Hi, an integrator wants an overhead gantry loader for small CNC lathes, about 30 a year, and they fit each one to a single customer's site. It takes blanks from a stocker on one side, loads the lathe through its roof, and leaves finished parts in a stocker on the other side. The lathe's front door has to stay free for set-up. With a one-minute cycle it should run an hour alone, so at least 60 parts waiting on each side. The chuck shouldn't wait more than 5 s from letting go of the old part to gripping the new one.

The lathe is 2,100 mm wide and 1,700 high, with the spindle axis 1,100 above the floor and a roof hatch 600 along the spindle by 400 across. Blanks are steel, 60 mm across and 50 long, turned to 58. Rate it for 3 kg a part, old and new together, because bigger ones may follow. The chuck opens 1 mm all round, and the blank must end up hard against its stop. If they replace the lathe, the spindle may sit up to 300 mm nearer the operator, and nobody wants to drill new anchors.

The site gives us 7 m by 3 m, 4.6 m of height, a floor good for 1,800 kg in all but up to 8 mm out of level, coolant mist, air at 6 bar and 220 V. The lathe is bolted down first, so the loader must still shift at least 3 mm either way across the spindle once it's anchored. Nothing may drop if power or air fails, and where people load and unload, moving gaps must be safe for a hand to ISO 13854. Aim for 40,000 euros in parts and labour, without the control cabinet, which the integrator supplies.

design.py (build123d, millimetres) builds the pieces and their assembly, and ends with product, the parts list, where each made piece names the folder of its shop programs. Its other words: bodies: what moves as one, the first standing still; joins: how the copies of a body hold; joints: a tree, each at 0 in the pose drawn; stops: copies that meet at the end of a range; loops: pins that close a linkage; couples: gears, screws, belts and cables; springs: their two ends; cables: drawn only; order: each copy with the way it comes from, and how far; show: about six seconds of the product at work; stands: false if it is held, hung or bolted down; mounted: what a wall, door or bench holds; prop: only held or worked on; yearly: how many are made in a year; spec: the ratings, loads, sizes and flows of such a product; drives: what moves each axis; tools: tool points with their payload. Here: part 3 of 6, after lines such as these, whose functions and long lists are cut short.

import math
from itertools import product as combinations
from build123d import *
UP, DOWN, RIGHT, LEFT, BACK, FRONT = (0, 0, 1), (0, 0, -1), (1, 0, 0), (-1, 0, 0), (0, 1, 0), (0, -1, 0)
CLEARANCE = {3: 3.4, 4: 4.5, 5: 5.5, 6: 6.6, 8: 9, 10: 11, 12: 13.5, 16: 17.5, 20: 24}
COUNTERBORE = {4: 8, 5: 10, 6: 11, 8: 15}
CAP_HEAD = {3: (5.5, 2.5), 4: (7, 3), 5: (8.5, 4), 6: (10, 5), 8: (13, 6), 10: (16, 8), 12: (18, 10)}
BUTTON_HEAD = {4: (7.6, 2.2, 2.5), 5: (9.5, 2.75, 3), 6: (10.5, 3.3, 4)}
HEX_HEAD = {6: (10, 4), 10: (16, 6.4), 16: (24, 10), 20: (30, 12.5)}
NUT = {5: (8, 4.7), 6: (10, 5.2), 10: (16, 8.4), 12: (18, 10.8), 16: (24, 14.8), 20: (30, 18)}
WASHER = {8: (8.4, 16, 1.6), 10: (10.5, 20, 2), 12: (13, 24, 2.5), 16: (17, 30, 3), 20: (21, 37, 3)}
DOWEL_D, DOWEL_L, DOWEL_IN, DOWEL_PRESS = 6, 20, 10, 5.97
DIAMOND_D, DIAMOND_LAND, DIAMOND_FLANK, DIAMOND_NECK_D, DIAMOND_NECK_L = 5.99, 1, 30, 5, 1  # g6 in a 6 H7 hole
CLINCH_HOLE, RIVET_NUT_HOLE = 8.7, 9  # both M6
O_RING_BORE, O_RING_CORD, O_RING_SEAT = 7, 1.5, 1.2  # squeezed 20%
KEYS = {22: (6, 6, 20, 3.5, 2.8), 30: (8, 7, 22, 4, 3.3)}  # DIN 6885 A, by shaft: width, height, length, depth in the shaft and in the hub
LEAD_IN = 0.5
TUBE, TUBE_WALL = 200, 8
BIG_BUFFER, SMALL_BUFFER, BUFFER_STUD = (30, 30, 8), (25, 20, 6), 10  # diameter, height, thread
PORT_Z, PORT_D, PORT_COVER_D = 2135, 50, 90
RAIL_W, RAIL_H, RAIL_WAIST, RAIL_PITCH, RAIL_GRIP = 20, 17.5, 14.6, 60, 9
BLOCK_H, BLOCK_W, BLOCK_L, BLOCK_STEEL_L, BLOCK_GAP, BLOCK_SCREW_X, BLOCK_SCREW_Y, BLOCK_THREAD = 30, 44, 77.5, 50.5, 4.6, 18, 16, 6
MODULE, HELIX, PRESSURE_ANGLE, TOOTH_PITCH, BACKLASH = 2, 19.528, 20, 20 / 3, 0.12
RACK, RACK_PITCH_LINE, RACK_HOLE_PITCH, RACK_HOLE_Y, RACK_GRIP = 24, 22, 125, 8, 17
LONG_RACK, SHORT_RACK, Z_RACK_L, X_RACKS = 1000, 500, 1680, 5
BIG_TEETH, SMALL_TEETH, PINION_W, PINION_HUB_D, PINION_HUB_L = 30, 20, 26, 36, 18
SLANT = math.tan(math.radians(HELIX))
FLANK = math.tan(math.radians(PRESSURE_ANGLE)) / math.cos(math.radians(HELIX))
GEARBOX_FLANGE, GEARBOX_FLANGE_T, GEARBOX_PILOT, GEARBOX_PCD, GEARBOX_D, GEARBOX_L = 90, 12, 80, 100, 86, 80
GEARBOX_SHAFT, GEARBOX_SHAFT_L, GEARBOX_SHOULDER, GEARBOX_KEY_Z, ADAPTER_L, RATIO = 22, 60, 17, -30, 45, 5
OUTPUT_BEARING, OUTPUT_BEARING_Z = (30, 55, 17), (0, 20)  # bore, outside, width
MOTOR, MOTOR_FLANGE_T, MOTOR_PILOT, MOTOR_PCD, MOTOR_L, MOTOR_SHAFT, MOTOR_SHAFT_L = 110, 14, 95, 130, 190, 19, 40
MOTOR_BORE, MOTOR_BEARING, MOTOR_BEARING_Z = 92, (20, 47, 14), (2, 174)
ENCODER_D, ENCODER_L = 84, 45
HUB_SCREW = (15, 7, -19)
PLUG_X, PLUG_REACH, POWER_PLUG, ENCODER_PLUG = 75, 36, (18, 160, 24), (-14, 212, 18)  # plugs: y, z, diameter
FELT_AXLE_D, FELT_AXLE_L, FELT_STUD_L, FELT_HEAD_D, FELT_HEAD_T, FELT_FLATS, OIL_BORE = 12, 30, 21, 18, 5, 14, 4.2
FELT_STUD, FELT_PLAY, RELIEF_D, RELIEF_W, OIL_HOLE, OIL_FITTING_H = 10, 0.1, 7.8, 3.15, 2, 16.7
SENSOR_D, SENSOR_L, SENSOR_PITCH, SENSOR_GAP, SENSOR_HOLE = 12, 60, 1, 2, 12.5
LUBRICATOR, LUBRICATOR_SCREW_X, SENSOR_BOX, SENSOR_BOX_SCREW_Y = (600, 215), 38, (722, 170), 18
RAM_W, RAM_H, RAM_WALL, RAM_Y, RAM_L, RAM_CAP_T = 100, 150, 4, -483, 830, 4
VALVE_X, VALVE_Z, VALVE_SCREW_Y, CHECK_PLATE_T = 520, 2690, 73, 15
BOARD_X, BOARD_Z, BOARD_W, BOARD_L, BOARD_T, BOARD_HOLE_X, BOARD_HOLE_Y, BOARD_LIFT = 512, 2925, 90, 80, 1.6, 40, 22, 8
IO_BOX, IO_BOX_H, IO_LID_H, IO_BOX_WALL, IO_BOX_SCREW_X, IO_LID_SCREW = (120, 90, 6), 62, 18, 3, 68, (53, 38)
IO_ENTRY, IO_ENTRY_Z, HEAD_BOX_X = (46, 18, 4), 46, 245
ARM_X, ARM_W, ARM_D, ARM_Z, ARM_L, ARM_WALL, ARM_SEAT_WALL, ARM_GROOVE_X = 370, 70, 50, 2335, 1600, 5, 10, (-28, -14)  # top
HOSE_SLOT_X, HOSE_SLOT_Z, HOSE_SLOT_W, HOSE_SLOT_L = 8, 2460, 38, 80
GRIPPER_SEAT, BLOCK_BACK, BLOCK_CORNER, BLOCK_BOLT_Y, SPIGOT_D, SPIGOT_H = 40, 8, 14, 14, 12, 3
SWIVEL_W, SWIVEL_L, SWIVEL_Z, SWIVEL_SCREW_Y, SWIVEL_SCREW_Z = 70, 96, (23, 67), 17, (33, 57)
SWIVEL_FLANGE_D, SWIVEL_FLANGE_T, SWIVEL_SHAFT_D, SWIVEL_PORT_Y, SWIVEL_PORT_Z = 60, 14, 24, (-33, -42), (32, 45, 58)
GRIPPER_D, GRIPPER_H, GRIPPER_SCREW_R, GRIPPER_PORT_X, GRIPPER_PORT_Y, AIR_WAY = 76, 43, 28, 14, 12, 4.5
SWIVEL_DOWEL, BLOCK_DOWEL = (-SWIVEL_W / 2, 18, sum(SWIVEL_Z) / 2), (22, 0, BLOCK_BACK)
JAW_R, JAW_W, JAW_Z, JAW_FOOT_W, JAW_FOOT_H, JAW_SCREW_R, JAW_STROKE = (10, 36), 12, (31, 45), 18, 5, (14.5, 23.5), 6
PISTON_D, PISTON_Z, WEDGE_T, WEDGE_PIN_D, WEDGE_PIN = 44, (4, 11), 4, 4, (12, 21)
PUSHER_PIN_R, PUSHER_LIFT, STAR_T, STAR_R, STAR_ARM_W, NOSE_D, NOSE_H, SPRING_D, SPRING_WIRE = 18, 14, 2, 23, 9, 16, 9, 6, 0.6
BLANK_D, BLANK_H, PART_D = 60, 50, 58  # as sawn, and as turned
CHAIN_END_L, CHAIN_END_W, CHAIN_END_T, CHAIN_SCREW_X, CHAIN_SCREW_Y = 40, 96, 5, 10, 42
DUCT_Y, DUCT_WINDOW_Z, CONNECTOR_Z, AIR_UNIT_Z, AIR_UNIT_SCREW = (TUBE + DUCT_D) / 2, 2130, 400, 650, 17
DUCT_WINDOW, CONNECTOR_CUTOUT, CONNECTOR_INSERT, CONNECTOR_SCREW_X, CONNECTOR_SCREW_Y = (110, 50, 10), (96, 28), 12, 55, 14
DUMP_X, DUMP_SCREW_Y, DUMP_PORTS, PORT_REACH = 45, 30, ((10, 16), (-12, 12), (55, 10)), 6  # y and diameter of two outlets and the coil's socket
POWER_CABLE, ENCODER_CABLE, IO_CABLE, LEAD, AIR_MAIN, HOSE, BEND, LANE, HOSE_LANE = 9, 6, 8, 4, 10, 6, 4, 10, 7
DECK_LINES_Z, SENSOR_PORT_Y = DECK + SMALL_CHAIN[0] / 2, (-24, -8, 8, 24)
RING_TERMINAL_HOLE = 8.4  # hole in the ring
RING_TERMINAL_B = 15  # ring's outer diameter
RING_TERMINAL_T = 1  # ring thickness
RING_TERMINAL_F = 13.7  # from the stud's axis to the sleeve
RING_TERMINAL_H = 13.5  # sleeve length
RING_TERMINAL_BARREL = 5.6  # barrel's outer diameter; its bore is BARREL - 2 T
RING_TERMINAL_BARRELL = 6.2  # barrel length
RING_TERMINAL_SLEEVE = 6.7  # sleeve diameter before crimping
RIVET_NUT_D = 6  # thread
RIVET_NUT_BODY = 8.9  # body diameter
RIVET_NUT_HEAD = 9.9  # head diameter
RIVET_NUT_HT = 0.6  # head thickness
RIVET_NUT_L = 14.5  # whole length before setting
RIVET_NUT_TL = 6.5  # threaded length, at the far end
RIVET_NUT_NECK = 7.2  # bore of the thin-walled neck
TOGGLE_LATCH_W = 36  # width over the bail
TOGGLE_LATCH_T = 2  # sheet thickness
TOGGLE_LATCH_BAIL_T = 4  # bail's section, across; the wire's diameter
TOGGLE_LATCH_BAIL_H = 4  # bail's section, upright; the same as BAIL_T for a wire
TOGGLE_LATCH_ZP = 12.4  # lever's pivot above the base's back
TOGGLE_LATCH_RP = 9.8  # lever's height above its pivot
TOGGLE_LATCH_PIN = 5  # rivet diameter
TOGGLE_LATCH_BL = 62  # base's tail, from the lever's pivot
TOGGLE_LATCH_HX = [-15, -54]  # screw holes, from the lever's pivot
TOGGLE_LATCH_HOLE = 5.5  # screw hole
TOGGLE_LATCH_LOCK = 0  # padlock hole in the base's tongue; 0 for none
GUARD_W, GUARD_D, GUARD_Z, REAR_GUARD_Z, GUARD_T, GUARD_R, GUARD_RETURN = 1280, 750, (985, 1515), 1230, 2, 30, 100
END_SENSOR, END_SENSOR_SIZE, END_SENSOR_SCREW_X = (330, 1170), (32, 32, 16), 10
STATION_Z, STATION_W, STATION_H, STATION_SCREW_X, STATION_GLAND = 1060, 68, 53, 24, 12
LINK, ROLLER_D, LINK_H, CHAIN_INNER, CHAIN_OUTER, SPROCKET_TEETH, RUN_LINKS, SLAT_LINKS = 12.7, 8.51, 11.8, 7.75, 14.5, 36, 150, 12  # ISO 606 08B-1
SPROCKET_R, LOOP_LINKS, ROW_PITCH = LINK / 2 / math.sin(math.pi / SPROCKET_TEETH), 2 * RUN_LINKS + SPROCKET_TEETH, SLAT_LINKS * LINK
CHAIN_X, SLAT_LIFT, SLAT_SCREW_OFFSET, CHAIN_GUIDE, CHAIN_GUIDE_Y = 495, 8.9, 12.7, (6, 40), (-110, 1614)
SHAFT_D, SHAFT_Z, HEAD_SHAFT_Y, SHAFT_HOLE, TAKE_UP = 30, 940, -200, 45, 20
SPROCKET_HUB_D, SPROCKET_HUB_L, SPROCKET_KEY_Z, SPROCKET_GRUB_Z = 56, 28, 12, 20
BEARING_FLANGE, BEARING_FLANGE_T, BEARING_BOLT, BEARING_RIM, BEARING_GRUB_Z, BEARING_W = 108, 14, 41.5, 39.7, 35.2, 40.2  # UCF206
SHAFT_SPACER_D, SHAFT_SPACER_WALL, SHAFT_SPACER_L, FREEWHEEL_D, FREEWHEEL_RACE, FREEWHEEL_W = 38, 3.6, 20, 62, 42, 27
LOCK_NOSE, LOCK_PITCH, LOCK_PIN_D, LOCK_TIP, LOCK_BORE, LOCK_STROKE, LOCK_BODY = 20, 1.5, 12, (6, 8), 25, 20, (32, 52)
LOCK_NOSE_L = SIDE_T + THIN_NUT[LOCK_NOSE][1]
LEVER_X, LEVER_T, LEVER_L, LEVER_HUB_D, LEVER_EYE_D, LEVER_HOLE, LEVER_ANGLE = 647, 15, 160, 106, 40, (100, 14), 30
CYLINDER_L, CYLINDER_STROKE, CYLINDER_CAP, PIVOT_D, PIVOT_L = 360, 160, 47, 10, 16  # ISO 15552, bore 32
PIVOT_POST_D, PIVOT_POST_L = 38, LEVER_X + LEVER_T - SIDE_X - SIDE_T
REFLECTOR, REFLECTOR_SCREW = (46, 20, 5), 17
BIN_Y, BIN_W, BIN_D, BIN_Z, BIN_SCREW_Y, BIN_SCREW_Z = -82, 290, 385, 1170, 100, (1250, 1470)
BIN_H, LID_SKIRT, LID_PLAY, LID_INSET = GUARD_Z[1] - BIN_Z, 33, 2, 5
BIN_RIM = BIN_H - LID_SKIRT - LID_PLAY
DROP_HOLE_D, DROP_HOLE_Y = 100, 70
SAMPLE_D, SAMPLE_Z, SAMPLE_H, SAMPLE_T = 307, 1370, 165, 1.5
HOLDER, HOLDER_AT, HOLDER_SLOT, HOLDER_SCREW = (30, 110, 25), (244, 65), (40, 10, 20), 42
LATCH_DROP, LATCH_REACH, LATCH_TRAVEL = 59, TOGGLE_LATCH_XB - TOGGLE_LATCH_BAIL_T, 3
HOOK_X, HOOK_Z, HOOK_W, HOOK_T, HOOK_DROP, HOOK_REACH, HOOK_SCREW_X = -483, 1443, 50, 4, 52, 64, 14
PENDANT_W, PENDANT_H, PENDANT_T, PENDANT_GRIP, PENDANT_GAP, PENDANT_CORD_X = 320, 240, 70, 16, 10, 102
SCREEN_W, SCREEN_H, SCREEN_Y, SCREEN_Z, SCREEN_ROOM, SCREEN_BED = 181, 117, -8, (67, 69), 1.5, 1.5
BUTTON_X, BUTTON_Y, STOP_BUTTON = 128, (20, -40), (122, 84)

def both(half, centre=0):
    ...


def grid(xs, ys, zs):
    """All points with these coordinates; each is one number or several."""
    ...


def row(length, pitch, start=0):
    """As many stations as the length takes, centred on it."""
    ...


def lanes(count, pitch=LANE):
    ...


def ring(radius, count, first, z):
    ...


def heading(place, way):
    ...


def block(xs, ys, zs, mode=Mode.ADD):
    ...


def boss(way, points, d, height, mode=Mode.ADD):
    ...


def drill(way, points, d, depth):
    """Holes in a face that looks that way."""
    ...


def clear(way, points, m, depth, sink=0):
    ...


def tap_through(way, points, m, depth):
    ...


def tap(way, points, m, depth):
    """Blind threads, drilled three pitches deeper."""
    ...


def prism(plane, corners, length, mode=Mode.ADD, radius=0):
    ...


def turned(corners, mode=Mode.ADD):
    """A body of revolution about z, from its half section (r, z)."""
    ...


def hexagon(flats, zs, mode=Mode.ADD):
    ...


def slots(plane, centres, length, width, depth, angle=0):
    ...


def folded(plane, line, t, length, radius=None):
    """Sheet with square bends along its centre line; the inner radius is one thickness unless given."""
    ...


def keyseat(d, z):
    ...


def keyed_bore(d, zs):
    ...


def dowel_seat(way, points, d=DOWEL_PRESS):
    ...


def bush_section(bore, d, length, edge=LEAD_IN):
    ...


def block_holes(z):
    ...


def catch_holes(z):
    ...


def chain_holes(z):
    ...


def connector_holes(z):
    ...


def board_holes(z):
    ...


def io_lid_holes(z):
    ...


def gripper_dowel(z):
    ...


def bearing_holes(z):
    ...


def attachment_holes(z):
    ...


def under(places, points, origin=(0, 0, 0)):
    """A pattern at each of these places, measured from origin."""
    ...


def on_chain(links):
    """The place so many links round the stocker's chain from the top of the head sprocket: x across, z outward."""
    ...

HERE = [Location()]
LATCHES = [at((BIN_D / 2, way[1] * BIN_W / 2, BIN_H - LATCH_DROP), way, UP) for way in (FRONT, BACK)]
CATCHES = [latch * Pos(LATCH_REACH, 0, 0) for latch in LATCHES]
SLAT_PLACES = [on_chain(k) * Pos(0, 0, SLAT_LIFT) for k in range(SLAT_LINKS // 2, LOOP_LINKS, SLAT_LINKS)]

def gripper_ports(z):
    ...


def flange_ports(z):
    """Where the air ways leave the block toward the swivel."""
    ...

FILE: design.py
def make_index_lever():
    hub, eye = LEVER_HUB_D / 2, LEVER_EYE_D / 2
    lean = math.asin((hub - eye) / LEVER_L)
    flank = [(x + r * math.sin(lean), r * math.cos(lean)) for x, r in ((LEVER_L, eye), (0, hub))]
    with BuildPart() as lever:
        with BuildSketch():
            Polygon(*((x, -y) for x, y in flank[::-1]), *flank, align=None)
            Circle(hub)
            with Locations((LEVER_L, 0)):
                Circle(eye)
        extrude(amount=LEVER_T)
        drill(UP, [(0, 0, LEVER_T)], FREEWHEEL_D - 0.04, LEVER_T)  # R6 press fit
        drill(UP, [(LEVER_HOLE[0], 0, LEVER_T)], LEVER_HOLE[1], LEVER_T)
        tap_through(UP, [(LEVER_L, 0, LEVER_T)], 8, LEVER_T)
    return lever.part


def make_cylinder_post():
    with BuildPart() as post:
        turned(bush_section(0, PIVOT_POST_D, PIVOT_POST_L))
        tap(DOWN, [(0, 0, 0)], 10, 18)
        tap(UP, [(0, 0, PIVOT_POST_L)], 8, 16)
    return post.part


def latch_slots(latch):
    """Each latch is slid down until it draws its bail by 0.5, and bolted there."""
    slots(Plane(latch), grid(TOGGLE_LATCH_HX, 0, 0), CLEARANCE[5] + LATCH_TRAVEL, CLEARANCE[5], GUARD_T)


def make_reject_bin():
    near, far, front, rear = GUARD_T / 2, BIN_D - GUARD_T / 2, (GUARD_T - BIN_W) / 2, BIN_W / 2
    with BuildPart() as wrap:
        folded(Plane.XY.offset(GUARD_T), [(near, rear - GUARD_T), (near, front), (far, front), (far, rear - GUARD_T)], GUARD_T, BIN_H - GUARD_T)
        latch_slots(LATCHES[0])
        clear(LEFT, under(HERE, grid(0, both(BIN_SCREW_Y), BIN_SCREW_Z), (0, 0, BIN_Z)), 6, GUARD_T)
        prism(Plane.YZ, [(rear, 0), (rear, 4 * GUARD_T), (rear - 4 * GUARD_T, 0)], BIN_D, Mode.SUBTRACT)  # clears the back's bend
        for y in both(rear):  # the lid's skirts lie flush here
            block((0, BIN_D), both(LID_INSET, y), (BIN_RIM, BIN_H), Mode.SUBTRACT)
    return wrap.part


def make_bin_back():  # the rear wall and the floor
    mid, rear = GUARD_T / 2, (BIN_W - GUARD_T) / 2
    with BuildPart() as back:
        folded(Plane.YZ, [(rear, BIN_RIM), (rear, mid), (-BIN_W / 2, mid)], GUARD_T, BIN_D)
        latch_slots(LATCHES[1])
    return back.part


def make_bin_lid():
    mid, low = GUARD_T / 2, BIN_H - LID_SKIRT
    side, end, top = BIN_W / 2 - mid, BIN_D + LID_PLAY + mid, BIN_H + mid
    with BuildPart() as lid:
        folded(Plane.YZ, [(-side, low), (-side, top), (side, top), (side, low)], GUARD_T, BIN_D + LID_PLAY - GUARD_T)
        folded(Plane.XZ.offset(LID_INSET - BIN_W / 2), [(BIN_D / 2, top), (end, top), (end, low)], GUARD_T, BIN_W - 2 * LID_INSET)
        drill(DOWN, [(BIN_D / 2, DROP_HOLE_Y, BIN_H)], DROP_HOLE_D, GUARD_T)  # the loader drops rejects through it
        for catch in CATCHES:
            clear(heading(catch, UP), under([catch], catch_holes(0)), 5, GUARD_T)
    return lid.part


def make_sample_tray():  # the loader sets a part down in it for gauging
    mid, far, inside = SAMPLE_T / 2, SAMPLE_T / 2 - SAMPLE_D, BIN_W - 2 * SAMPLE_T
    with BuildPart() as tray:
        folded(Plane.XZ.offset(-inside / 2), [(-mid, SAMPLE_H), (-mid, mid), (far, mid), (far, SAMPLE_H)], SAMPLE_T, inside)
        clear(RIGHT, grid(0, both(BIN_SCREW_Y), BIN_SCREW_Z[1] - SAMPLE_Z), 6, SAMPLE_T)
    return tray.part


def make_tray_wall():  # front and rear alike
    with BuildPart() as wall:
        block((-SAMPLE_D, 0), (0, SAMPLE_T), (0, SAMPLE_H))
        fillet(wall.edges().filter_by(Axis.Y).group_by(Axis.Z)[0], 2 * SAMPLE_T)
        clear(FRONT, grid(-HOLDER_AT[0], 0, both(HOLDER_SCREW, HOLDER_AT[1])), 5, SAMPLE_T)
    return wall.part


def make_gun_holder():  # the lathe's blow gun hooks into its slot
    w, h, t = HOLDER
    with BuildPart() as holder:
        block(both(w / 2), both(h / 2), (0, t))
        slots(Plane.XY.offset(t), [(0, 0)], *HOLDER_SLOT, 90)
        clear(UP, grid(0, both(HOLDER_SCREW), t), 5, t, sink=8)
    return holder.part


def make_pendant_hook():
    mid, low = -HOOK_T / 2, -HOOK_DROP - HOOK_T / 2
    with BuildPart() as hook:
        folded(Plane.YZ.offset(-HOOK_W / 2), [(mid, 20), (mid, low), (-HOOK_REACH, low), (-HOOK_REACH, low + 20)], HOOK_T, HOOK_W)
        clear(BACK, grid(both(HOOK_SCREW_X), 0, 0), 6, HOOK_T)
    return hook.part


# ---------------------------------------------------------------- bought: guides, racks and drives

def rail_bar(start, length, play, mode):
    w, n, h = RAIL_W / 2 + play, RAIL_WAIST / 2 + play, RAIL_H
    half = [(w, 0), (w, 0.45 * h), (n, 0.58 * h), (n, 0.68 * h), (w, 0.8 * h), (w, h + play)]
    prism(Plane.YZ.offset(start), half + [(-y, z) for y, z in half[::-1]], length, mode)


def make_rail(length):
    holes = grid(row(length, RAIL_PITCH), 0, RAIL_H)
    with BuildPart() as rail:
        rail_bar(0, length, 0, Mode.ADD)
        drill(UP, holes, 6, RAIL_H)
        drill(UP, holes, 9.5, RAIL_H - RAIL_GRIP)
    return rail.part


def make_rail_block():
    with BuildPart() as runner:
        block(both(BLOCK_STEEL_L / 2), both(BLOCK_W / 2), (BLOCK_GAP, BLOCK_H))
        block(both(BLOCK_L / 2), both(BLOCK_W / 2 - 0.7), (BLOCK_GAP, BLOCK_H - 1.3))  # end caps and wipers
        rail_bar(-BLOCK_L / 2, BLOCK_L, 0.05, Mode.SUBTRACT)
        drill(UP, block_holes(BLOCK_H), 5, BLOCK_THREAD)
    return runner.part


def make_rack(length):
    tip, root = RACK_PITCH_LINE + MODULE, RACK_PITCH_LINE - 1.25 * MODULE
    wide, narrow = TOOTH_PITCH / 4 + MODULE * FLANK, TOOTH_PITCH / 4 - 1.25 * MODULE * FLANK
    gaps = [k * TOOTH_PITCH + SLANT * RACK / 2 for k in range(-2, round(length / TOOTH_PITCH) + 3)]
    teeth = [(x + dx, y) for x in gaps for dx, y in ((-wide, tip), (-narrow, root), (narrow, root), (wide, tip))]
    with BuildPart() as rack:
        with BuildSketch():
            Polygon((teeth[0][0], 0), (teeth[-1][0], 0), *teeth[::-1], align=None)
        extrude(amount=RACK * math.hypot(1, SLANT), dir=(-SLANT, 0, 1))
        block((0, length), (-1, RACK + 1), (-1, RACK + 1), Mode.INTERSECT)
        clear(UP, grid(row(length, RACK_HOLE_PITCH), RACK_HOLE_Y, RACK), 6, RACK, sink=RACK - RACK_GRIP)
    return rack.part


def make_x_rack_set():
    long = make_rack(LONG_RACK)
    return Compound([Pos(k * LONG_RACK, 0, 0) * (long if k < X_RACKS else make_rack(SHORT_RACK)) for k in range(X_RACKS + 1)])


def helical_teeth(count):
    """Left-hand involute teeth about z = 0, where one of them points along x."""
    pitch, angle = count * TOOTH_PITCH / math.tau, math.atan(FLANK)
    base, root, tip, twist = pitch * math.cos(angle), pitch - 1.25 * MODULE, pitch + MODULE, PINION_W * SLANT / pitch
    start = max(base, root + 0.3)

    def flank(r, tooth, side):
        a = math.acos(base / max(r, start))
        turn = tooth * math.tau / count + twist / 2 + side * ((TOOTH_PITCH / 2 - BACKLASH) / 2 / pitch + FLANK - angle - math.tan(a) + a)
        return r * math.cos(turn), r * math.sin(turn)

    with BuildSketch(Plane.XY.offset(-PINION_W / 2)) as section:
        with BuildLine():
            for k in range(count):
                ThreePointArc(*(flank(r, k, -1) for r in (start, (start + tip) / 2, tip)))
                Line(flank(tip, k, -1), flank(tip, k, 1))
                ThreePointArc(*(flank(r, k, 1) for r in (tip, (start + tip) / 2, start)))
                Polyline(flank(start, k, 1), flank(root, k, 1), flank(root, k + 1, -1), flank(start, k + 1, -1))
        make_face()
    add(Solid.extrude_linear_with_rotation(section.sketch.face(), (0, 0, -PINION_W / 2), (0, 0, PINION_W), -math.degrees(twist)))


def make_pinion(count):
    with BuildPart() as pinion:
        helical_teeth(count)
        boss(UP, [(0, 0, PINION_W / 2)], PINION_HUB_D, PINION_HUB_L)
        keyed_bore(GEARBOX_SHAFT, (-PINION_W / 2, PINION_W / 2 + PINION_HUB_L))
    return pinion.part


def make_felt_pinion():
    with BuildPart() as felt:
        helical_teeth(SMALL_TEETH)
        boss(UP, [(0, 0, -PINION_W / 2 - 0.9)], FELT_HEAD_D, FELT_AXLE_L - 0.2)  # its bush
        drill(UP, [(0, 0, FELT_AXLE_L)], FELT_AXLE_D, 2 * FELT_AXLE_L)
    return felt.part


def make_key(shaft):
    width, height, length, *_ = KEYS[shaft]
    with BuildPart() as key:
        with BuildSketch(Plane.YZ):
            SlotOverall(length, width, rotation=90)
        extrude(amount=height)
    return key.part


def make_bearing(bore, d, width):
    with BuildPart() as bearing:
        turned(bush_section(bore + 0.04, d, width))
    return bearing.part


def make_gearbox_housing():
    seal, seat, ring_gear = OUTPUT_BEARING[0] / 2 + 0.1, OUTPUT_BEARING[1] / 2, 36
    with BuildPart() as housing:
        with BuildSketch():
            RectangleRounded(GEARBOX_FLANGE, GEARBOX_FLANGE, 8)
        extrude(amount=GEARBOX_FLANGE_T)
        turned([(0, -10), (GEARBOX_PILOT / 2 - 1, -10), (GEARBOX_PILOT / 2 - 0.02, -9), (GEARBOX_PILOT / 2 - 0.02, 0),
                (GEARBOX_D / 2, 0), (GEARBOX_D / 2, GEARBOX_L), (0, GEARBOX_L)])
        turned([(0, -10), (seal, -10), (seal, 0), (seat, 0), (seat, 37), (ring_gear, 37), (ring_gear, GEARBOX_L), (0, GEARBOX_L)], Mode.SUBTRACT)
        drill(DOWN, ring(GEARBOX_PCD / 2, 4, 45, 0), 6, GEARBOX_FLANGE_T)
    return housing.part


def make_gearbox_adapter():
    with BuildPart() as adapter:
        with BuildSketch():
            RectangleRounded(MOTOR, MOTOR, 8)
        extrude(amount=ADAPTER_L)
        chamfer(adapter.edges().group_by(Axis.Z)[0], 6)
        drill(UP, [(0, 0, ADAPTER_L)], MOTOR_PILOT, 5)
        drill(UP, [(0, 0, ADAPTER_L)], 52, 32)
        drill(UP, [(0, 0, ADAPTER_L)], 40.1, ADAPTER_L)
        drill(BACK, [(HUB_SCREW[0], MOTOR / 2, ADAPTER_L + HUB_SCREW[2])], COUNTERBORE[5], MOTOR / 2)  # a key reaches the hub's screw
        drill(UP, ring(MOTOR_PCD / 2, 4, 45, ADAPTER_L), 8, 20)
    return adapter.part


def make_gearbox_carrier():
    shaft, journal = GEARBOX_SHAFT / 2, OUTPUT_BEARING[0] / 2
    with BuildPart() as carrier:
        turned([(0, -GEARBOX_SHAFT_L), (shaft - 1, -GEARBOX_SHAFT_L), (shaft, 1 - GEARBOX_SHAFT_L), (shaft, -GEARBOX_SHOULDER),
                (journal, -GEARBOX_SHOULDER), (journal, 37.1), (33, 37.1), (33, 50), (0, 50)])
        boss(UP, ring(22.5, 3, 0, 50), 26.4, 24)
        keyseat(GEARBOX_SHAFT, GEARBOX_KEY_Z)
        drill(DOWN, [(0, 0, -GEARBOX_SHAFT_L)], 8, 16)
    return carrier.part


def make_gearbox_sun():  # with the slit hub that clamps the motor's shaft
    with BuildPart() as sun:
        turned([(0, -74), (9, -74), (9, -48), (20, -48), (20, -30), (23, -30), (23, -8), (MOTOR_SHAFT / 2, -8), (MOTOR_SHAFT / 2, -42), (0, -42)])
        block((0, 23), both(0.75), (-42, -8), Mode.SUBTRACT)
        boss(BACK, [HUB_SCREW], COUNTERBORE[5], 20, Mode.SUBTRACT)
        clear(BACK, [HUB_SCREW], 5, HUB_SCREW[1])
        tap_through(BACK, [HUB_SCREW], 5, 30)
    return sun.part


def make_servo_case():
    shaft, seat, bore = MOTOR_BEARING[0] / 2 + 0.1, MOTOR_BEARING[1] / 2, MOTOR_BORE / 2
    (front, rear), width = MOTOR_BEARING_Z, MOTOR_BEARING[2]
    with BuildPart() as case:
        with BuildSketch():
            RectangleRounded(MOTOR, MOTOR, 8)
        extrude(amount=MOTOR_L)
        with BuildSketch(Plane.XY.offset(MOTOR_FLANGE_T)):  # flutes that let a key reach the screws
            with GridLocations(MOTOR, MOTOR, 2, 2):
                RectangleRounded(36, 36, 8)
        extrude(amount=MOTOR_L, mode=Mode.SUBTRACT)
        boss(DOWN, [(0, 0, 0)], MOTOR_PILOT - 0.04, 4)
        turned([(0, -4), (shaft, -4), (shaft, front), (seat, front), (seat, front + width), (bore, front + width), (bore, rear),
                (seat, rear), (seat, rear + width), (shaft, rear + width), (shaft, MOTOR_L), (0, MOTOR_L)], Mode.SUBTRACT)
        clear(DOWN, ring(MOTOR_PCD / 2, 4, 45, 0), 8, MOTOR_FLANGE_T)
        boss(RIGHT, [(MOTOR / 2, *POWER_PLUG[:2])], POWER_PLUG[2], 3)
    return case.part


def make_servo_stator():
    with BuildPart() as stator:
        turned([(29, 24), (42, 24), (42, 40), (MOTOR_BORE / 2, 40), (MOTOR_BORE / 2, 110), (42, 110), (42, 126), (29, 126), (29, 110), (26, 110), (26, 40), (29, 40)])
    return stator.part

def make_servo_rotor():
    shaft, journal = MOTOR_SHAFT / 2, MOTOR_BEARING[0] / 2
    shoulder, tail = MOTOR_BEARING_Z[0] + MOTOR_BEARING[2] + 0.05, MOTOR_L + 15
    with BuildPart() as rotor:
        turned([(0, -MOTOR_SHAFT_L), (shaft, -MOTOR_SHAFT_L), (shaft, -4), (journal, -4), (journal, shoulder), (13, shoulder), (13, 40),
                (25.4, 40), (25.4, 110), (journal, 110), (journal, tail), (28, tail), (28, tail + 2), (0, tail + 2)])  # ends in the encoder's disc
    return rotor.part


def make_servo_brake():
    with BuildPart() as brake:
        turned([(r, z + MOTOR_BEARING_Z[1] - 36) for r, z in bush_section(MOTOR_BEARING[0] + 0.4, MOTOR_BORE, 36)])
    return brake.part


def make_servo_encoder():
    y, z, d = ENCODER_PLUG
    with BuildPart() as encoder:
        boss(UP, [(0, 0, MOTOR_L)], ENCODER_D, ENCODER_L)
        fillet(encoder.edges().sort_by(Axis.Z)[-1], 5)
        boss(LEFT, [(MOTOR / 2 + 3, y, z)], d, 28)
        drill(DOWN, [(0, 0, MOTOR_L)], 60, 20)
    return encoder.part


def make_plug(d):  # keyed and angled: its nut screws onto the socket along -x, the cable leaves along z
    with BuildPart() as plug:
        turned([(0, -d / 2), (d / 2 - 3, -d / 2), (d / 2, 3 - d / 2), (d / 2, PLUG_REACH - 12), (d / 2 - 4, PLUG_REACH), (0, PLUG_REACH)])
        boss(LEFT, [(0, 0, 0)], d - 7, PLUG_X - MOTOR / 2 - 3)
        boss(RIGHT, [(MOTOR / 2 + 3 - PLUG_X, 0, 0)], d, 4)
    return plug.part


def make_buffer(d, height, m):
    with BuildPart() as buffer:
        boss(UP, [(0, 0, 0)], d, height)
        fillet(buffer.edges().sort_by(Axis.Z)[-1], 3)
        boss(DOWN, [(0, 0, 0)], m, BUFFER_STUD)
    return buffer.part


# ---------------------------------------------------------------- bought: wrist

def make_swivel_body():
    with BuildPart() as body:
        block(both(SWIVEL_W / 2), both(SWIVEL_L / 2), SWIVEL_Z)
        chamfer(body.edges().filter_by(Axis.X), 2)
        boss(LEFT, [(-SWIVEL_W / 2, 0, sum(SWIVEL_Z) / 2)], SPIGOT_D - 0.04, SPIGOT_H)
        boss(LEFT, grid(-SWIVEL_W / 2, SWIVEL_PORT_Y, SWIVEL_PORT_Z), 8.5, 5)  # push-in fittings
        boss(BACK, grid(both(20), SWIVEL_L / 2, sum(SWIVEL_Z) / 2), 14, 18)  # shock absorbers, which are also the end stops
        drill(DOWN, [(0, 0, SWIVEL_Z[0])], SWIVEL_SHAFT_D + 0.06, 38)
        boss(UP, [(0, 0, 40)], SWIVEL_SHAFT_D + 6.2, 10, Mode.SUBTRACT)
        clear(RIGHT, grid(SWIVEL_W / 2, both(SWIVEL_SCREW_Y), SWIVEL_SCREW_Z), 6, SWIVEL_W)
        dowel_seat(LEFT, [SWIVEL_DOWEL], DOWEL_D)
    return body.part


def air_ports(points):
    """Ports in a face that looks down, each with the recess of its O-ring."""
    drill(DOWN, points, O_RING_BORE + 2 * O_RING_CORD, O_RING_SEAT)
    drill(DOWN, points, AIR_WAY, 3)


def make_o_ring():
    with BuildPart() as seal:
        Torus((O_RING_BORE + O_RING_CORD) / 2, O_RING_CORD / 2)
    return seal.part


def make_swivel_flange():
    with BuildPart() as flange:
        boss(UP, [(0, 0, BLOCK_BACK)], SWIVEL_FLANGE_D, SWIVEL_FLANGE_T)
        boss(UP, [(0, 0, BLOCK_BACK)], SWIVEL_SHAFT_D, 52)
        boss(UP, [(0, 0, 40.05)], SWIVEL_SHAFT_D + 6, 9.9)  # the pinion that the pistons turn
        boss(DOWN, [(0, 0, BLOCK_BACK)], SPIGOT_D - 0.04, SPIGOT_H)
        drill(DOWN, grid(0, both(BLOCK_BOLT_Y), BLOCK_BACK), 6, 12)
        dowel_seat(DOWN, [BLOCK_DOWEL], DOWEL_D)
        air_ports(flange_ports(0))
    return flange.part


def jaw_section(play):
    neck, foot, low, step = JAW_W / 2 + play, JAW_FOOT_W / 2 + play, JAW_Z[0] - play, JAW_Z[0] + JAW_FOOT_H + play
    half = [(foot, low), (foot, step), (neck, step), (neck, JAW_Z[1])]
    return half + [(-y, z) for y, z in half[::-1]]


def make_gripper_body():
    with BuildPart() as body:
        turned(bush_section(0, GRIPPER_D, GRIPPER_H, 1))
        boss(DOWN, [(0, 0, 0)], SPIGOT_D - 0.04, SPIGOT_H)
        for turn in (0, 120, 240):
            prism(Plane.YZ.rotated((0, 0, turn)).offset(JAW_R[0]), jaw_section(0.04), GRIPPER_D, Mode.SUBTRACT)
        clear(UP, ring(GRIPPER_SCREW_R, 3, 60, GRIPPER_H), 5, GRIPPER_H, sink=17)
        drill(UP, ring(PUSHER_PIN_R, 3, 60, GRIPPER_H), 3, 9)
        air_ports(under([Rot(0, 0, 180)], gripper_ports(0)))
        dowel_seat(DOWN, under([Rot(0, 0, 180)], gripper_dowel(0)), DOWEL_D)
        drill(UP, [(0, 0, JAW_Z[0])], PISTON_D + 0.06, JAW_Z[0] - PISTON_Z[0])
    return body.part


def make_gripper_piston():  # its wedge has a slot at 45 degrees for the pin of each jaw
    (r, z), half = WEDGE_PIN, JAW_STROKE / 2
    with BuildPart() as piston:
        boss(UP, [(0, 0, PISTON_Z[0])], PISTON_D, PISTON_Z[1] - PISTON_Z[0])
        with BuildSketch(*(Plane.XZ.rotated((0, 0, turn)) for turn in (0, 120, 240))):
            with Locations((0, PISTON_Z[1])):
                Rectangle(PISTON_D / 2 - 0.6, z + 3.5 - PISTON_Z[1], align=Align.MIN)
            with Locations((r + half, z - half)):
                SlotCenterToCenter(JAW_STROKE * math.sqrt(2), WEDGE_PIN_D + 0.06, -45, mode=Mode.SUBTRACT)
        extrude(amount=WEDGE_T)
    return piston.part


def make_gripper_jaw():
    with BuildPart() as jaw:
        prism(Plane.YZ.offset(JAW_R[0]), jaw_section(0), JAW_R[1] - JAW_R[0])
        block(both(3, WEDGE_PIN[0]), (0.1, WEDGE_T), (WEDGE_PIN[1] - 3, JAW_Z[0]))
        boss(FRONT, [(WEDGE_PIN[0], 0.1, WEDGE_PIN[1])], WEDGE_PIN_D, WEDGE_T)
        drill(UP, grid(JAW_SCREW_R, 0, JAW_Z[1]), 4, 8)
    return jaw.part


def make_blank():
    with BuildPart() as blank:
        turned(bush_section(0, BLANK_D, BLANK_H, 1))
    return blank.part


# ---------------------------------------------------------------- bought: chains, air and electrics

def make_chain_bend(chain):  # the links that stand in the bend, which rolls on at half the axis's speed
    height, _, radius, outer = chain
    links = round(math.pi * radius / height / 1.3)
    with BuildPart() as bend:
        with BuildSketch(Plane.YZ.shift_origin((0, 0, -radius))):
            RectangleRounded(outer, height, 2.5)
            Rectangle(outer - 5, height - 5, mode=Mode.SUBTRACT)
        revolve(axis=-Axis.Y, revolution_arc=180)
        with BuildSketch(Plane.XZ):  # windows between the cross bars
            with PolarLocations(radius, links, 90 / links - 90, 180):
                Rectangle(2 * height, 0.7 * height)
        extrude(amount=outer / 2 - 4, both=True, mode=Mode.SUBTRACT)
    return bend.part


def make_chain_end(chain):
    height, inner, _, outer = chain
    with BuildPart() as end:
        block(both(CHAIN_END_L / 2), both(outer / 2), (0, height))
        fillet(end.edges().filter_by(Axis.X), 2.5)
        block(both(CHAIN_END_L / 2), both(inner / 2), (CHAIN_END_T, height - 2.5), Mode.SUBTRACT)
        block(both(CHAIN_END_L / 2), both(CHAIN_END_W / 2), (0, CHAIN_END_T))
        drill(DOWN, chain_holes(0), 5, CHAIN_END_T)
    return end.part


def make_sensor():  # its face lies at z = 0
    with BuildPart() as sensor:
        turned(bush_section(0, SENSOR_D, SENSOR_L))
    return sensor.part


def make_sensor_box():
    with BuildPart() as box:
        with BuildSketch():
            RectangleRounded(32, 70, 4)
        extrude(amount=24)
        boss(LEFT, grid(-16, SENSOR_PORT_Y, 8), 11, 3)
        clear(UP, grid(0, both(SENSOR_BOX_SCREW_Y), 24), 5, 24, sink=8)
    return box.part


def io_box_shell(height, hollow_z):
    """Walls, one closed face and four corner posts."""
    w, h, r = IO_BOX
    with BuildSketch() as outside:
        RectangleRounded(w, h, r)
    extrude(outside.sketch, height)
    with BuildSketch(Plane.XY.offset(hollow_z)) as inside:
        RectangleRounded(w - 2 * IO_BOX_WALL, h - 2 * IO_BOX_WALL, r - IO_BOX_WALL)
        with Locations(*io_lid_holes(0)):
            Circle(r, mode=Mode.SUBTRACT)
    extrude(inside.sketch, height - IO_BOX_WALL, mode=Mode.SUBTRACT)


def make_io_box():  # keeps oil and coolant off the board
    with BuildPart() as box:
        io_box_shell(IO_BOX_H, IO_BOX_WALL)
        for x in both(IO_BOX_SCREW_X):
            block(both(8, x), both(10), (0, 6))  # lugs
        boss(UP, board_holes(0), 7, BOARD_LIFT)
        with BuildSketch(Plane.YZ.offset(IO_BOX[0] / 2)):
            with Locations((0, IO_ENTRY_Z)):
                RectangleRounded(*IO_ENTRY)
        extrude(amount=-IO_BOX_WALL, mode=Mode.SUBTRACT)
        clear(UP, grid(both(IO_BOX_SCREW_X), 0, 6), 5, 6)
        drill(UP, board_holes(BOARD_LIFT), 3, 6)
        drill(UP, io_lid_holes(IO_BOX_H), 4, 10)
    return box.part


def make_io_box_lid():
    with BuildPart() as lid:
        io_box_shell(IO_LID_H, 0)
        clear(UP, io_lid_holes(IO_LID_H), 4, IO_LID_H, sink=IO_LID_H - 4)
    return lid.part


def make_lubricator():
    with BuildPart() as lubricator:
        block(both(45), both(30), (0, 16))  # metering manifold
        turned([(0, 16), (20, 16), (20, 30), (29, 36), (29, 120), (24, 126), (0, 126)])
        clear(UP, grid(both(LUBRICATOR_SCREW_X), 0, 16), 5, 16)
    return lubricator.part


def make_oil_fitting():
    with BuildPart() as fitting:
        turned(shank(5, 4) + [(4.9, 0), (4.9, 14.5), (4, 14.5), (4, OIL_FITTING_H), (0, OIL_FITTING_H)])
        hexagon(10, (0, 4))
        drill(UP, [(0, 0, OIL_FITTING_H)], LEAD, 15)
        drill(UP, [(0, 0, OIL_FITTING_H)], 2.5, OIL_FITTING_H + 4)
    return fitting.part


def valve_outlets(y):
    return grid(row(66, 11, -33), y, 42)


def make_valve_bank():
    with BuildPart() as bank:
        block(both(35), both(60), (0, 50))
        block(both(12), both(VALVE_SCREW_Y + 8), (0, 6))
        seat = 50 + CHECK_PLATE_T
        for y in (-35, 0, 35):  # the swivel's valve, then those of the grippers
            block(both(35), both(9, y), (50, seat))  # check plate
            block(both(20), both(9, y), (seat, seat + 27))  # spool
            for x in both(27.5):
                block(both(7.5, x), both(11, y), (seat, seat + 34))  # coils
        boss(BACK, valve_outlets(60), 10, 6)
        boss(LEFT, [(-35, 40, 35)], 16, 4)  # supply
        boss(FRONT, grid(both(22), -60, 32), 14, 24)  # silencers
        clear(UP, grid(0, both(VALVE_SCREW_Y), 6), 5, 6)
    return bank.part


def make_air_unit():
    with BuildPart() as unit:
        block(both(25), both(25), (0, 50))
        boss(FRONT, [(0, -25, 27)], 42, 85)  # filter bowl
        boss(BACK, [(0, 25, 27)], 34, 45)  # regulator knob
        boss(UP, [(0, 0, 50)], 42, 18)  # gauge with pressure switch
        boss(DOWN, [(0, 0, 0)], 10, PORT_REACH)  # the switch's socket
        for way in (LEFT, RIGHT):
            drill(way, [(25 * way[0], 0, 27)], 13.16, 12)  # G1/4 inlet and outlet
        drill(DOWN, grid(both(AIR_UNIT_SCREW), 0, 0), 5, 10)
    return unit.part


def make_dump_valve():  # flanged to the regulator's outlet
    with BuildPart() as valve:
        block(both(20), both(36), (0, 50))
        block(both(15), (36, 75), (0, 36))  # coil
        boss(UP, [(0, 0, 50)], 30, 16)  # knob that takes a padlock
        boss(FRONT, [(0, -36, 27)], 20, 40)  # silencer
        for y, d in DUMP_PORTS:
            boss(DOWN, [(0, y, 0)], d, PORT_REACH)
        drill(LEFT, [(-20, 0, 27)], 13.16, 12)  # G1/4 inlet
        drill(DOWN, grid(0, both(DUMP_SCREW_Y), 0), 5, 10)
    return valve.part


def make_connector():
    w, h = CONNECTOR_CUTOUT
    with BuildPart() as connector:
        with BuildSketch():
            RectangleRounded(2 * CONNECTOR_SCREW_X + 14, 2 * CONNECTOR_SCREW_Y + 16, 4)
        extrude(amount=8)
        with BuildSketch(Plane.XY.offset(8)):
            RectangleRounded(w + 4, h + 6, 4)
            RectangleRounded(w - 2, h, 2, mode=Mode.SUBTRACT)
        extrude(amount=20)
        block(both(w / 2 - 1), both(h / 2 - 2), (-CONNECTOR_INSERT, 0))  # insert with the contacts
        block(both(2, w / 4), (h / 2 - 3, h / 2), (8, 28))  # key
        drill(DOWN, connector_holes(0), 5, 8)
    return connector.part


def make_port_cover():
    r, inside = PORT_D / 2, -TUBE_WALL
    with BuildPart() as cover:
        turned([(r - 4, inside - 3), (r - 1, inside - 3), (r + 0.8, inside), (r, inside), (r, 0), (PORT_COVER_D / 2, 0),
                (PORT_COVER_D / 2 - 2, 3), (0, 3), (0, 0), (r - 4, 0)])
    return cover.part


def make_grommet(hole, bore, wall=RAM_WALL):
    lip, r, inside = hole / 2 + 2, hole / 2, -wall
    with BuildPart() as grommet:
        turned([(bore / 2, inside - 2), (r - 1, inside - 2), (r + 0.6, inside), (r, inside), (r, 0), (lip, 0), (lip - 1, 2), (bore / 2, 2)])
    return grommet.part


def make_slot_grommet():
    with BuildPart() as grommet:
        for grow, z, high in ((4, 0, 2), (0, -ARM_WALL, ARM_WALL), (1.2, -ARM_WALL - 1.5, 1.5)):
            with BuildSketch(Plane.XY.offset(z)):
                SlotOverall(HOSE_SLOT_L + grow, HOSE_SLOT_W + grow)
            extrude(amount=high)
        slots(Plane.XY.offset(2), [(0, 0)], HOSE_SLOT_L - 4, HOSE_SLOT_W - 4, 2 * ARM_WALL)
    return grommet.part


def make_entry_grommet(window, wall, lines):  # seals and grips the lines where they pass a wall
    w, h, r = window
    with BuildPart() as grommet:
        with BuildSketch():
            RectangleRounded(w + 10, h + 10, r + 5)
        extrude(amount=8)
        with BuildSketch():
            RectangleRounded(w, h, r)
        extrude(amount=-8)
        with BuildSketch(Plane.XY.offset(-wall)):  # the lip behind the wall
            RectangleRounded(w + 1.6, h + 1.6, r + 0.8)
        extrude(amount=-3, taper=14)
        for x, d in zip(lanes(len(lines)), lines):
            drill(UP, [(x, 0, 8)], d, 16)
    return grommet.part


def screen_outline(margin):
    return both(SCREEN_W / 2 + margin), both(SCREEN_H / 2 + margin, SCREEN_Y)


def make_pendant():  # x across, y up, z out of its face
    top = PENDANT_H / 2
    with BuildPart() as pendant:
        with BuildSketch():
            RectangleRounded(PENDANT_W, PENDANT_H, 28)
        extrude(amount=PENDANT_T)
        chamfer(pendant.edges().group_by(Axis.Z)[-1] + pendant.edges().group_by(Axis.Z)[0], 8)
        prism(Plane.XY.offset(23), [(-115, top - 12), (115, top - 12), (55, top + PENDANT_GRIP + 18), (-55, top + PENDANT_GRIP + 18)], 24, radius=5)
        slots(Plane.XY.offset(PENDANT_T), [(0, top + PENDANT_GRIP - 13)], 110, 26, PENDANT_T)  # the handle's opening
        block(*screen_outline(SCREEN_ROOM), (SCREEN_Z[0] - SCREEN_BED, PENDANT_T), Mode.SUBTRACT)
        boss(UP, grid(row(176, 22, -88), 80, PENDANT_T), 15, 2)  # keys
        boss(UP, grid(both(BUTTON_X), BUTTON_Y[1], PENDANT_T), 26, 12)  # mode and key switches
        for x, y, _ in grid(both(BUTTON_X), BUTTON_Y, 0):
            block(both(14, x), (y + 15, y + 35), (PENDANT_T, PENDANT_T + 1.5))  # legend plates
        boss(UP, [(-STOP_BUTTON[0], STOP_BUTTON[1], PENDANT_T)], 30, 8)  # selector knob
        block(both(4, -STOP_BUTTON[0]), both(14, STOP_BUTTON[1]), (PENDANT_T, PENDANT_T + 22))
        boss(FRONT, [(PENDANT_CORD_X, -top, PENDANT_T / 2)], 20, 55)
    return pendant.part


def make_pendant_screen():
    with BuildPart() as screen:
        block(*screen_outline(0), SCREEN_Z)
    return screen.part


def make_screen_bed():
    zs = (SCREEN_Z[0] - SCREEN_BED, SCREEN_Z[0])
    with BuildPart() as bed:
        block(*screen_outline(0), zs)
        block(*screen_outline(-6), zs, Mode.SUBTRACT)
    return bed.part


def make_stop_button():
    with BuildPart() as button:
        turned([(0, 0), (14, 0), (14, 16), (20, 16), (20, 25), (15, 30), (0, 31)])
    return button.part


def make_start_button():
    with BuildPart() as button:
        turned(bush_section(0, 26, 9, 1.5))
    return button.part


def make_stop_station():
    with BuildPart() as station:
        with BuildSketch():
            RectangleRounded(STATION_W, STATION_W, 6)
        extrude(amount=STATION_H)
        chamfer(station.edges().group_by(Axis.Z)[-1], 3)
        boss(DOWN, [(0, 0, 0)], STATION_GLAND, PORT_REACH)
        drill(DOWN, grid(both(STATION_SCREW_X), 0, 0), 4, 8)
    return station.part


def make_end_sensor():
    w, h, t = END_SENSOR_SIZE
    with BuildPart() as sensor:
        block(both(w / 2), both(h / 2), (0, t))
        fillet(sensor.edges().filter_by(Axis.Z), 2)
        drill(UP, grid(0, both(6), t), 10, 1)  # lenses
        boss(FRONT, [(0, -h / 2, t / 2)], 2 * LEAD, PORT_REACH)  # the lead's gland
        drill(DOWN, grid(both(END_SENSOR_SCREW_X), 0, 0), 4, 8)
    return sensor.part


def make_reflector():
    w, h, t = REFLECTOR
    with BuildPart() as reflector:
        block(both(w / 2), both(h / 2), (0, t))
        fillet(reflector.edges().filter_by(Axis.Z), 3)
        clear(UP, grid(both(REFLECTOR_SCREW), 0, t), 4, t)
    return reflector.part


# ---------------------------------------------------------------- bought: stocker drive

def make_roller_chain():
    span = RUN_LINKS * LINK
    with BuildPart() as chain:
        with BuildSketch(Plane.YZ):
            with Locations((span / 2, 0)):
                SlotCenterToCenter(span, 2 * SPROCKET_R + LINK_H)
                SlotCenterToCenter(span, 2 * SPROCKET_R - LINK_H, mode=Mode.SUBTRACT)
        extrude(amount=CHAIN_OUTER / 2, both=True)
        block(both(CHAIN_INNER / 2), both(span, span / 2), both(2 * SPROCKET_R), Mode.SUBTRACT)
        boss(RIGHT, under(map(on_chain, range(LOOP_LINKS)), [(-CHAIN_INNER / 2, 0, 0)]), ROLLER_D, CHAIN_INNER)
        with Locations(*(place * Pos(0, 0, -2) for place in SLAT_PLACES)):  # K2 attachments
            Box(2 * SLAT_SCREW_OFFSET + 11, LINK + 11, 4)
        with Locations(*(place * Pos(p) for place in SLAT_PLACES for p in attachment_holes(-2))):
            Cylinder(2, 4, mode=Mode.SUBTRACT)
    return chain.part


def make_sprocket():
    seat, tip, width = 0.51 * ROLLER_D, SPROCKET_R + 2.8, 7.2
    with BuildPart() as sprocket:
        with BuildSketch():
            Circle(tip)
            with PolarLocations(SPROCKET_R, SPROCKET_TEETH):
                Circle(seat, mode=Mode.SUBTRACT)
                Polygon((-1.8, -3.9), (4, -6.4), (4, 6.4), (-1.8, 3.9), align=None, mode=Mode.SUBTRACT)
        extrude(amount=width / 2, both=True)
        boss(UP, [(0, 0, 0)], SPROCKET_HUB_D, SPROCKET_HUB_L)
        keyed_bore(SHAFT_D, (-width / 2, SPROCKET_HUB_L))
        drill(BACK, [(0, SPROCKET_HUB_D / 2, SPROCKET_GRUB_Z)], 6, SPROCKET_HUB_D / 2)
    return sprocket.part


def ball_track(rim, zs, width, play=0):
    r, (low, high) = rim / 2 + play, zs
    return [(r, 0), (r, low - play), (r + 4, low - play), (r + 4, high + play), (r, high + play), (r, width)]


def make_bearing_housing():
    with BuildPart() as housing:
        with BuildSketch():
            RectangleRounded(BEARING_FLANGE, BEARING_FLANGE, BEARING_FLANGE / 2 - BEARING_BOLT)
        extrude(amount=BEARING_FLANGE_T)
        turned([(0, 0), (40, 0), (40, 26), (35, 31), (0, 31)])
        turned([(0, 0), *ball_track(BEARING_RIM, (13, 23), BEARING_W, 0.05), (0, BEARING_W)], Mode.SUBTRACT)
        drill(DOWN, bearing_holes(0), 12, BEARING_FLANGE_T)
    return housing.part


def make_bearing_insert():
    with BuildPart() as insert:
        turned([(SHAFT_D / 2, 2.1), (BEARING_RIM / 2, 2.1), *ball_track(BEARING_RIM, (13, 23), BEARING_W)[1:], (SHAFT_D / 2, BEARING_W)])
        drill(BACK, [(0, BEARING_RIM / 2, BEARING_GRUB_Z)], 6, BEARING_RIM / 2)
    return insert.part


def make_freewheel():  # the inner ring with the sprags
    with BuildPart() as freewheel:
        turned([(0, 0), *ball_track(FREEWHEEL_RACE, (6, 21), FREEWHEEL_W), (0, FREEWHEEL_W)])
        keyed_bore(SHAFT_D, (0, FREEWHEEL_W))
    return freewheel.part


def make_freewheel_ring():
    with BuildPart() as outer:
        turned(bush_section(0, FREEWHEEL_D, FREEWHEEL_W))
        turned([(0, 0), *ball_track(FREEWHEEL_RACE, (6, 21), FREEWHEEL_W, 0.03), (0, FREEWHEEL_W)], Mode.SUBTRACT)
    return outer.part


def lock_ports(x):
    """Two for air, and the switches' socket between them."""
    return grid(x, 0, (8, 26, 44))


def make_lock_cylinder():  # z from the side plate outward
    flats, length = LOCK_BODY
    with BuildPart() as body:
        block(both(flats / 2), both(flats / 2), (0, length))
        chamfer(body.edges().filter_by(Axis.Z), 3)
        boss(DOWN, [(0, 0, 0)], LOCK_NOSE, LOCK_NOSE_L)
        boss(RIGHT, lock_ports(flats / 2), 10, PORT_REACH)
        drill(DOWN, [(0, 0, 8)], LOCK_BORE, LOCK_STROKE + 10)
        drill(UP, [(0, 0, 8)], LOCK_PIN_D, LOCK_NOSE_L + 8)
    return body.part


def make_lock_pin():  # its taper draws the disc in from 3 either way
    pin, piston, tip, (tip_d, taper) = LOCK_PIN_D / 2 - 0.02, LOCK_BORE / 2 - 0.03, -LOCK_NOSE_L - LOCK_STROKE, LOCK_TIP
    with BuildPart() as plunger:
        turned([(0, tip), (tip_d / 2, tip), (pin, tip + taper), (pin, 8), (piston, 8), (piston, 18), (0, 18)])
    return plunger.part


def pivot_eye(x, reach):
    boss(UP, [(x, 0, 0.15 - PIVOT_L / 2)], 26, PIVOT_L - 0.3)
    block((x, x + reach), both(9), both(PIVOT_L / 2 - 0.15))
    drill(UP, [(x, 0, PIVOT_L / 2)], PIVOT_D + 0.06, PIVOT_L)


def cylinder_ports(y):
    return grid((35, 103 + CYLINDER_STROKE), y, 0)


def make_index_cylinder():
    half = CYLINDER_CAP / 2
    with BuildPart() as barrel:
        for x, _, _ in cylinder_ports(0):
            block(both(13, x), both(half), both(half))  # end caps
        chamfer(barrel.edges().filter_by(Axis.X), 3)
        pivot_eye(0, 22)
        boss(RIGHT, [(22, 0, 0)], 36, CYLINDER_STROKE + 94)
        boss(RIGHT, grid(22, both(16.25), both(16.25)), 6, CYLINDER_STROKE + 94)  # tie rods
        boss(RIGHT, [(22, 0, 0)], 30, CYLINDER_STROKE + 112)
        boss(BACK, cylinder_ports(half), 12, 15)
        drill(LEFT, [(61, 0, 0)], 32, CYLINDER_STROKE + 16)
        drill(LEFT, [(61, 0, 0)], 12.1, CYLINDER_L)
    return barrel.part


def make_index_rod():
    with BuildPart() as rod:
        boss(RIGHT, [(61, 0, 0)], 31.9, 16)
        boss(RIGHT, [(61, 0, 0)], 12, CYLINDER_L - 90)
        pivot_eye(CYLINDER_L, -43)
    return rod.part


def make_levelling_foot():
    with BuildPart() as foot:
        turned([(0, 0), (35, 0), (35, 6), (12, 18), (6, 18), (6, 110), (0, 110)])
        hexagon(18, (18, 26))
    return foot.part


# ---------------------------------------------------------------- bought: fasteners

def shank(m, length):
    tip = min(0.12 * m, 0.6)
    return [(0, -length), (m / 2 - tip, -length), (m / 2, tip - length), (m / 2, 0)]


def make_cap_screw(m, length):
    d, key = CAP_HEAD[m]
    with BuildPart() as screw:
        turned(shank(m, length) + [(d / 2, 0), (d / 2, 0.9 * m), (0.45 * d, m), (0, m)])
        hexagon(key, (0.45 * m, m), Mode.SUBTRACT)
    return screw.part


def make_button_screw(m, length):
    d, high, key = BUTTON_HEAD[m]
    with BuildPart() as screw:
        turned(shank(m, length) + [(d / 2, 0), (d / 2, 0.15 * high), (0.45 * d, 0.4 * high), (0.34 * d, 0.75 * high), (0.23 * d, high), (0, high)])
        hexagon(key, (0.4 * high, high), Mode.SUBTRACT)
    return screw.part


def make_hex_bolt(m, length):
    flats, high = HEX_HEAD[m]
    with BuildPart() as bolt:
        turned(shank(m, length) + [(0, 0)])
        hexagon(flats, (0, high))
    return bolt.part


def make_set_screw(m, length):
    with BuildPart() as screw:
        turned(shank(m, length) + [(0, 0)])
        hexagon(m / 2, (-m / 2, 0), Mode.SUBTRACT)
    return screw.part


def make_shoulder_screw(d, length, m, thread, head_d, head_h):
    with BuildPart() as screw:
        turned(shank(m, thread) + [(d / 2, 0), (d / 2, length), (head_d / 2, length), (head_d / 2, length + head_h), (0, length + head_h)])
        hexagon(d / 2, (length + 0.4 * head_h, length + head_h), Mode.SUBTRACT)
    return screw.part


def make_nut(m, sizes=NUT):
    flats, high = sizes[m]
    with BuildPart() as nut:
        hexagon(flats, (0, high))
        tap_through(DOWN, [(0, 0, 0)], m, high)
    return nut.part


def make_clinch_nut():
    with BuildPart() as nut:
        turned([(3, -0.9), (CLINCH_HOLE / 2, -0.9), (CLINCH_HOLE / 2, 0), (5.5, 0), (5.5, 4), (3, 4)])
    return nut.part


def make_washer(m):
    bore, d, t = WASHER[m]
    with BuildPart() as washer:
        boss(UP, [(0, 0, 0)], d, t)
        drill(DOWN, [(0, 0, 0)], bore, t)
    return washer.part


def make_dowel():
    with BuildPart() as dowel:
        turned(bush_section(0, DOWEL_D, DOWEL_L, 0.6))
    return dowel.part


def make_diamond_pin():  # a round shank, a grinding relief, and a head that bears on two lands only
    radius, land, head = DIAMOND_D / 2, DIAMOND_LAND / 2, DOWEL_IN + DIAMOND_NECK_L
    waist = land + radius * math.tan(math.radians(DIAMOND_FLANK))
    with BuildPart() as pin:
        boss(UP, [(0, 0, DOWEL_IN)], DIAMOND_NECK_D, DIAMOND_NECK_L)
        boss(UP, [(0, 0, head)], DIAMOND_D, DOWEL_L - head)
        chamfer(pin.edges().sort_by(Axis.Z)[-1], LEAD_IN)
        prism(Plane.XY, [(waist, 0), (land, radius), (-land, radius), (-waist, 0), (-land, -radius), (land, -radius)], DOWEL_L, Mode.INTERSECT)
        turned(bush_section(0, DOWEL_D, DOWEL_IN))
    return pin.part


def make_anchor(m, height):  # what stands above the floor
    with BuildPart() as anchor:
        boss(UP, [(0, 0, 0)], m, height)
        chamfer(anchor.edges().sort_by(Axis.Z)[-1], 1)
    return anchor.part


def make_ring_terminal_terminal():
    with BuildPart() as terminal:
        with BuildSketch():
            Circle(RING_TERMINAL_B / 2)
            with Locations((RING_TERMINAL_F / 2 - 0.1, 0)):
                Rectangle(RING_TERMINAL_F - 0.2, 0.85 * RING_TERMINAL_BARREL)  # the neck, which runs into the barrel
            Circle(RING_TERMINAL_HOLE / 2, mode=Mode.SUBTRACT)
        extrude(amount=RING_TERMINAL_T)
        with BuildSketch(Plane.YZ.offset(RING_TERMINAL_F - 0.8)):
            with Locations((0, RING_TERMINAL_BARREL / 2)):
                Circle(RING_TERMINAL_BARREL / 2)
                Circle(RING_TERMINAL_BARREL / 2 - RING_TERMINAL_T, mode=Mode.SUBTRACT)
        extrude(amount=RING_TERMINAL_BARRELL)
    return terminal.part


def make_ring_terminal_sleeve():
    with BuildPart() as sleeve:
        with BuildSketch(Plane.YZ.offset(RING_TERMINAL_F)):
            with Locations((0, RING_TERMINAL_BARREL / 2)):
                Circle(RING_TERMINAL_SLEEVE / 2)
                Circle(RING_TERMINAL_BARREL / 2 + 0.03, mode=Mode.SUBTRACT)
        extrude(amount=RING_TERMINAL_H)
        fillet(sleeve.edges().filter_by(GeomType.CIRCLE).group_by(Axis.X)[-1].sort_by(SortBy.RADIUS)[-1], 0.2)
    return sleeve.part


def make_rivet_nut_nut():
    with BuildPart() as nut:
        Cylinder(RIVET_NUT_HEAD / 2, RIVET_NUT_HT, align=(Align.CENTER, Align.CENTER, Align.MIN))
        Cylinder(RIVET_NUT_BODY / 2, RIVET_NUT_L - RIVET_NUT_HT, align=(Align.CENTER, Align.CENTER, Align.MAX))
        chamfer(nut.faces().sort_by(Axis.Z)[0].edges(), 0.4)
        with Locations((0, 0, (RIVET_NUT_HT - RIVET_NUT_L) / 2 - 0.3)):
            with PolarLocations(RIVET_NUT_BODY / 2, 24):  # straight knurl
                Box(0.3, 0.06 * RIVET_NUT_BODY, RIVET_NUT_L - RIVET_NUT_HT - 0.6, mode=Mode.SUBTRACT)
        Cylinder(RIVET_NUT_D / 2, 3 * RIVET_NUT_L, mode=Mode.SUBTRACT)
        with Locations((0, 0, RIVET_NUT_HT - RIVET_NUT_L + RIVET_NUT_TL)):  # the neck that folds
            Cylinder(RIVET_NUT_NECK / 2, RIVET_NUT_L, align=(Align.CENTER, Align.CENTER, Align.MIN), mode=Mode.SUBTRACT)
    return nut.part


def make_toggle_latch_base():
    lever = TOGGLE_LATCH_W - 2 * max(TOGGLE_LATCH_BAIL_T, TOGGLE_LATCH_BAIL_H / 1.4) - 2  # width over the lever
    wide = lever - 2 * TOGGLE_LATCH_T - 0.3
    ear = TOGGLE_LATCH_RP - TOGGLE_LATCH_T - 0.3
    with BuildPart() as base:
        with Locations(((ear - TOGGLE_LATCH_BL) / 2, 0, TOGGLE_LATCH_T / 2)):
            Box(TOGGLE_LATCH_BL + ear, wide, TOGGLE_LATCH_T)
        fillet(base.edges().filter_by(Axis.Z).group_by(Axis.X)[0], wide / 3)
        with BuildSketch(Plane.XZ):  # two ears, bent up, carry the pivot
            with Locations((0, TOGGLE_LATCH_ZP)):
                Circle(ear)
            with Locations((0, TOGGLE_LATCH_ZP / 2)):
                Rectangle(2 * ear, TOGGLE_LATCH_ZP)
        extrude(amount=wide / 2, both=True)
        with Locations((0, 0, TOGGLE_LATCH_T + 50)):
            Box(3 * ear, wide - 2 * TOGGLE_LATCH_T, 100, mode=Mode.SUBTRACT)
        with Locations(*[(x, 0, TOGGLE_LATCH_T) for x in TOGGLE_LATCH_HX]):
            Hole(TOGGLE_LATCH_HOLE / 2)
        with Locations(Location((0, 0, TOGGLE_LATCH_ZP), (90, 0, 0))):
            Cylinder(TOGGLE_LATCH_PIN / 2, lever + 1.4)  # the rivet
        for side in (-1, 1):
            with Locations(Location((0, side * (lever / 2 + 0.4), TOGGLE_LATCH_ZP), (90, 0, 0))):
                Cylinder(TOGGLE_LATCH_PIN * 0.8, 0.6)
        if TOGGLE_LATCH_LOCK:  # the tongue stands through the lever
            with BuildSketch(Plane.XZ):
                with Locations((sum(TOGGLE_LATCH_HX) / 2, TOGGLE_LATCH_ZP + TOGGLE_LATCH_RP + TOGGLE_LATCH_LOCK / 2 + 1)):
                    Circle(TOGGLE_LATCH_LOCK / 2 + 2)
                with Locations((sum(TOGGLE_LATCH_HX) / 2, (TOGGLE_LATCH_ZP + TOGGLE_LATCH_RP + TOGGLE_LATCH_LOCK / 2 + 1) / 2)):
                    Rectangle(TOGGLE_LATCH_LOCK + 4, TOGGLE_LATCH_ZP + TOGGLE_LATCH_RP + TOGGLE_LATCH_LOCK / 2 + 1)
                with Locations((sum(TOGGLE_LATCH_HX) / 2, TOGGLE_LATCH_ZP + TOGGLE_LATCH_RP + TOGGLE_LATCH_LOCK / 2 + 1)):
                    Circle(TOGGLE_LATCH_LOCK / 2, mode=Mode.SUBTRACT)
            extrude(amount=TOGGLE_LATCH_T / 2, both=True)
    return base.part
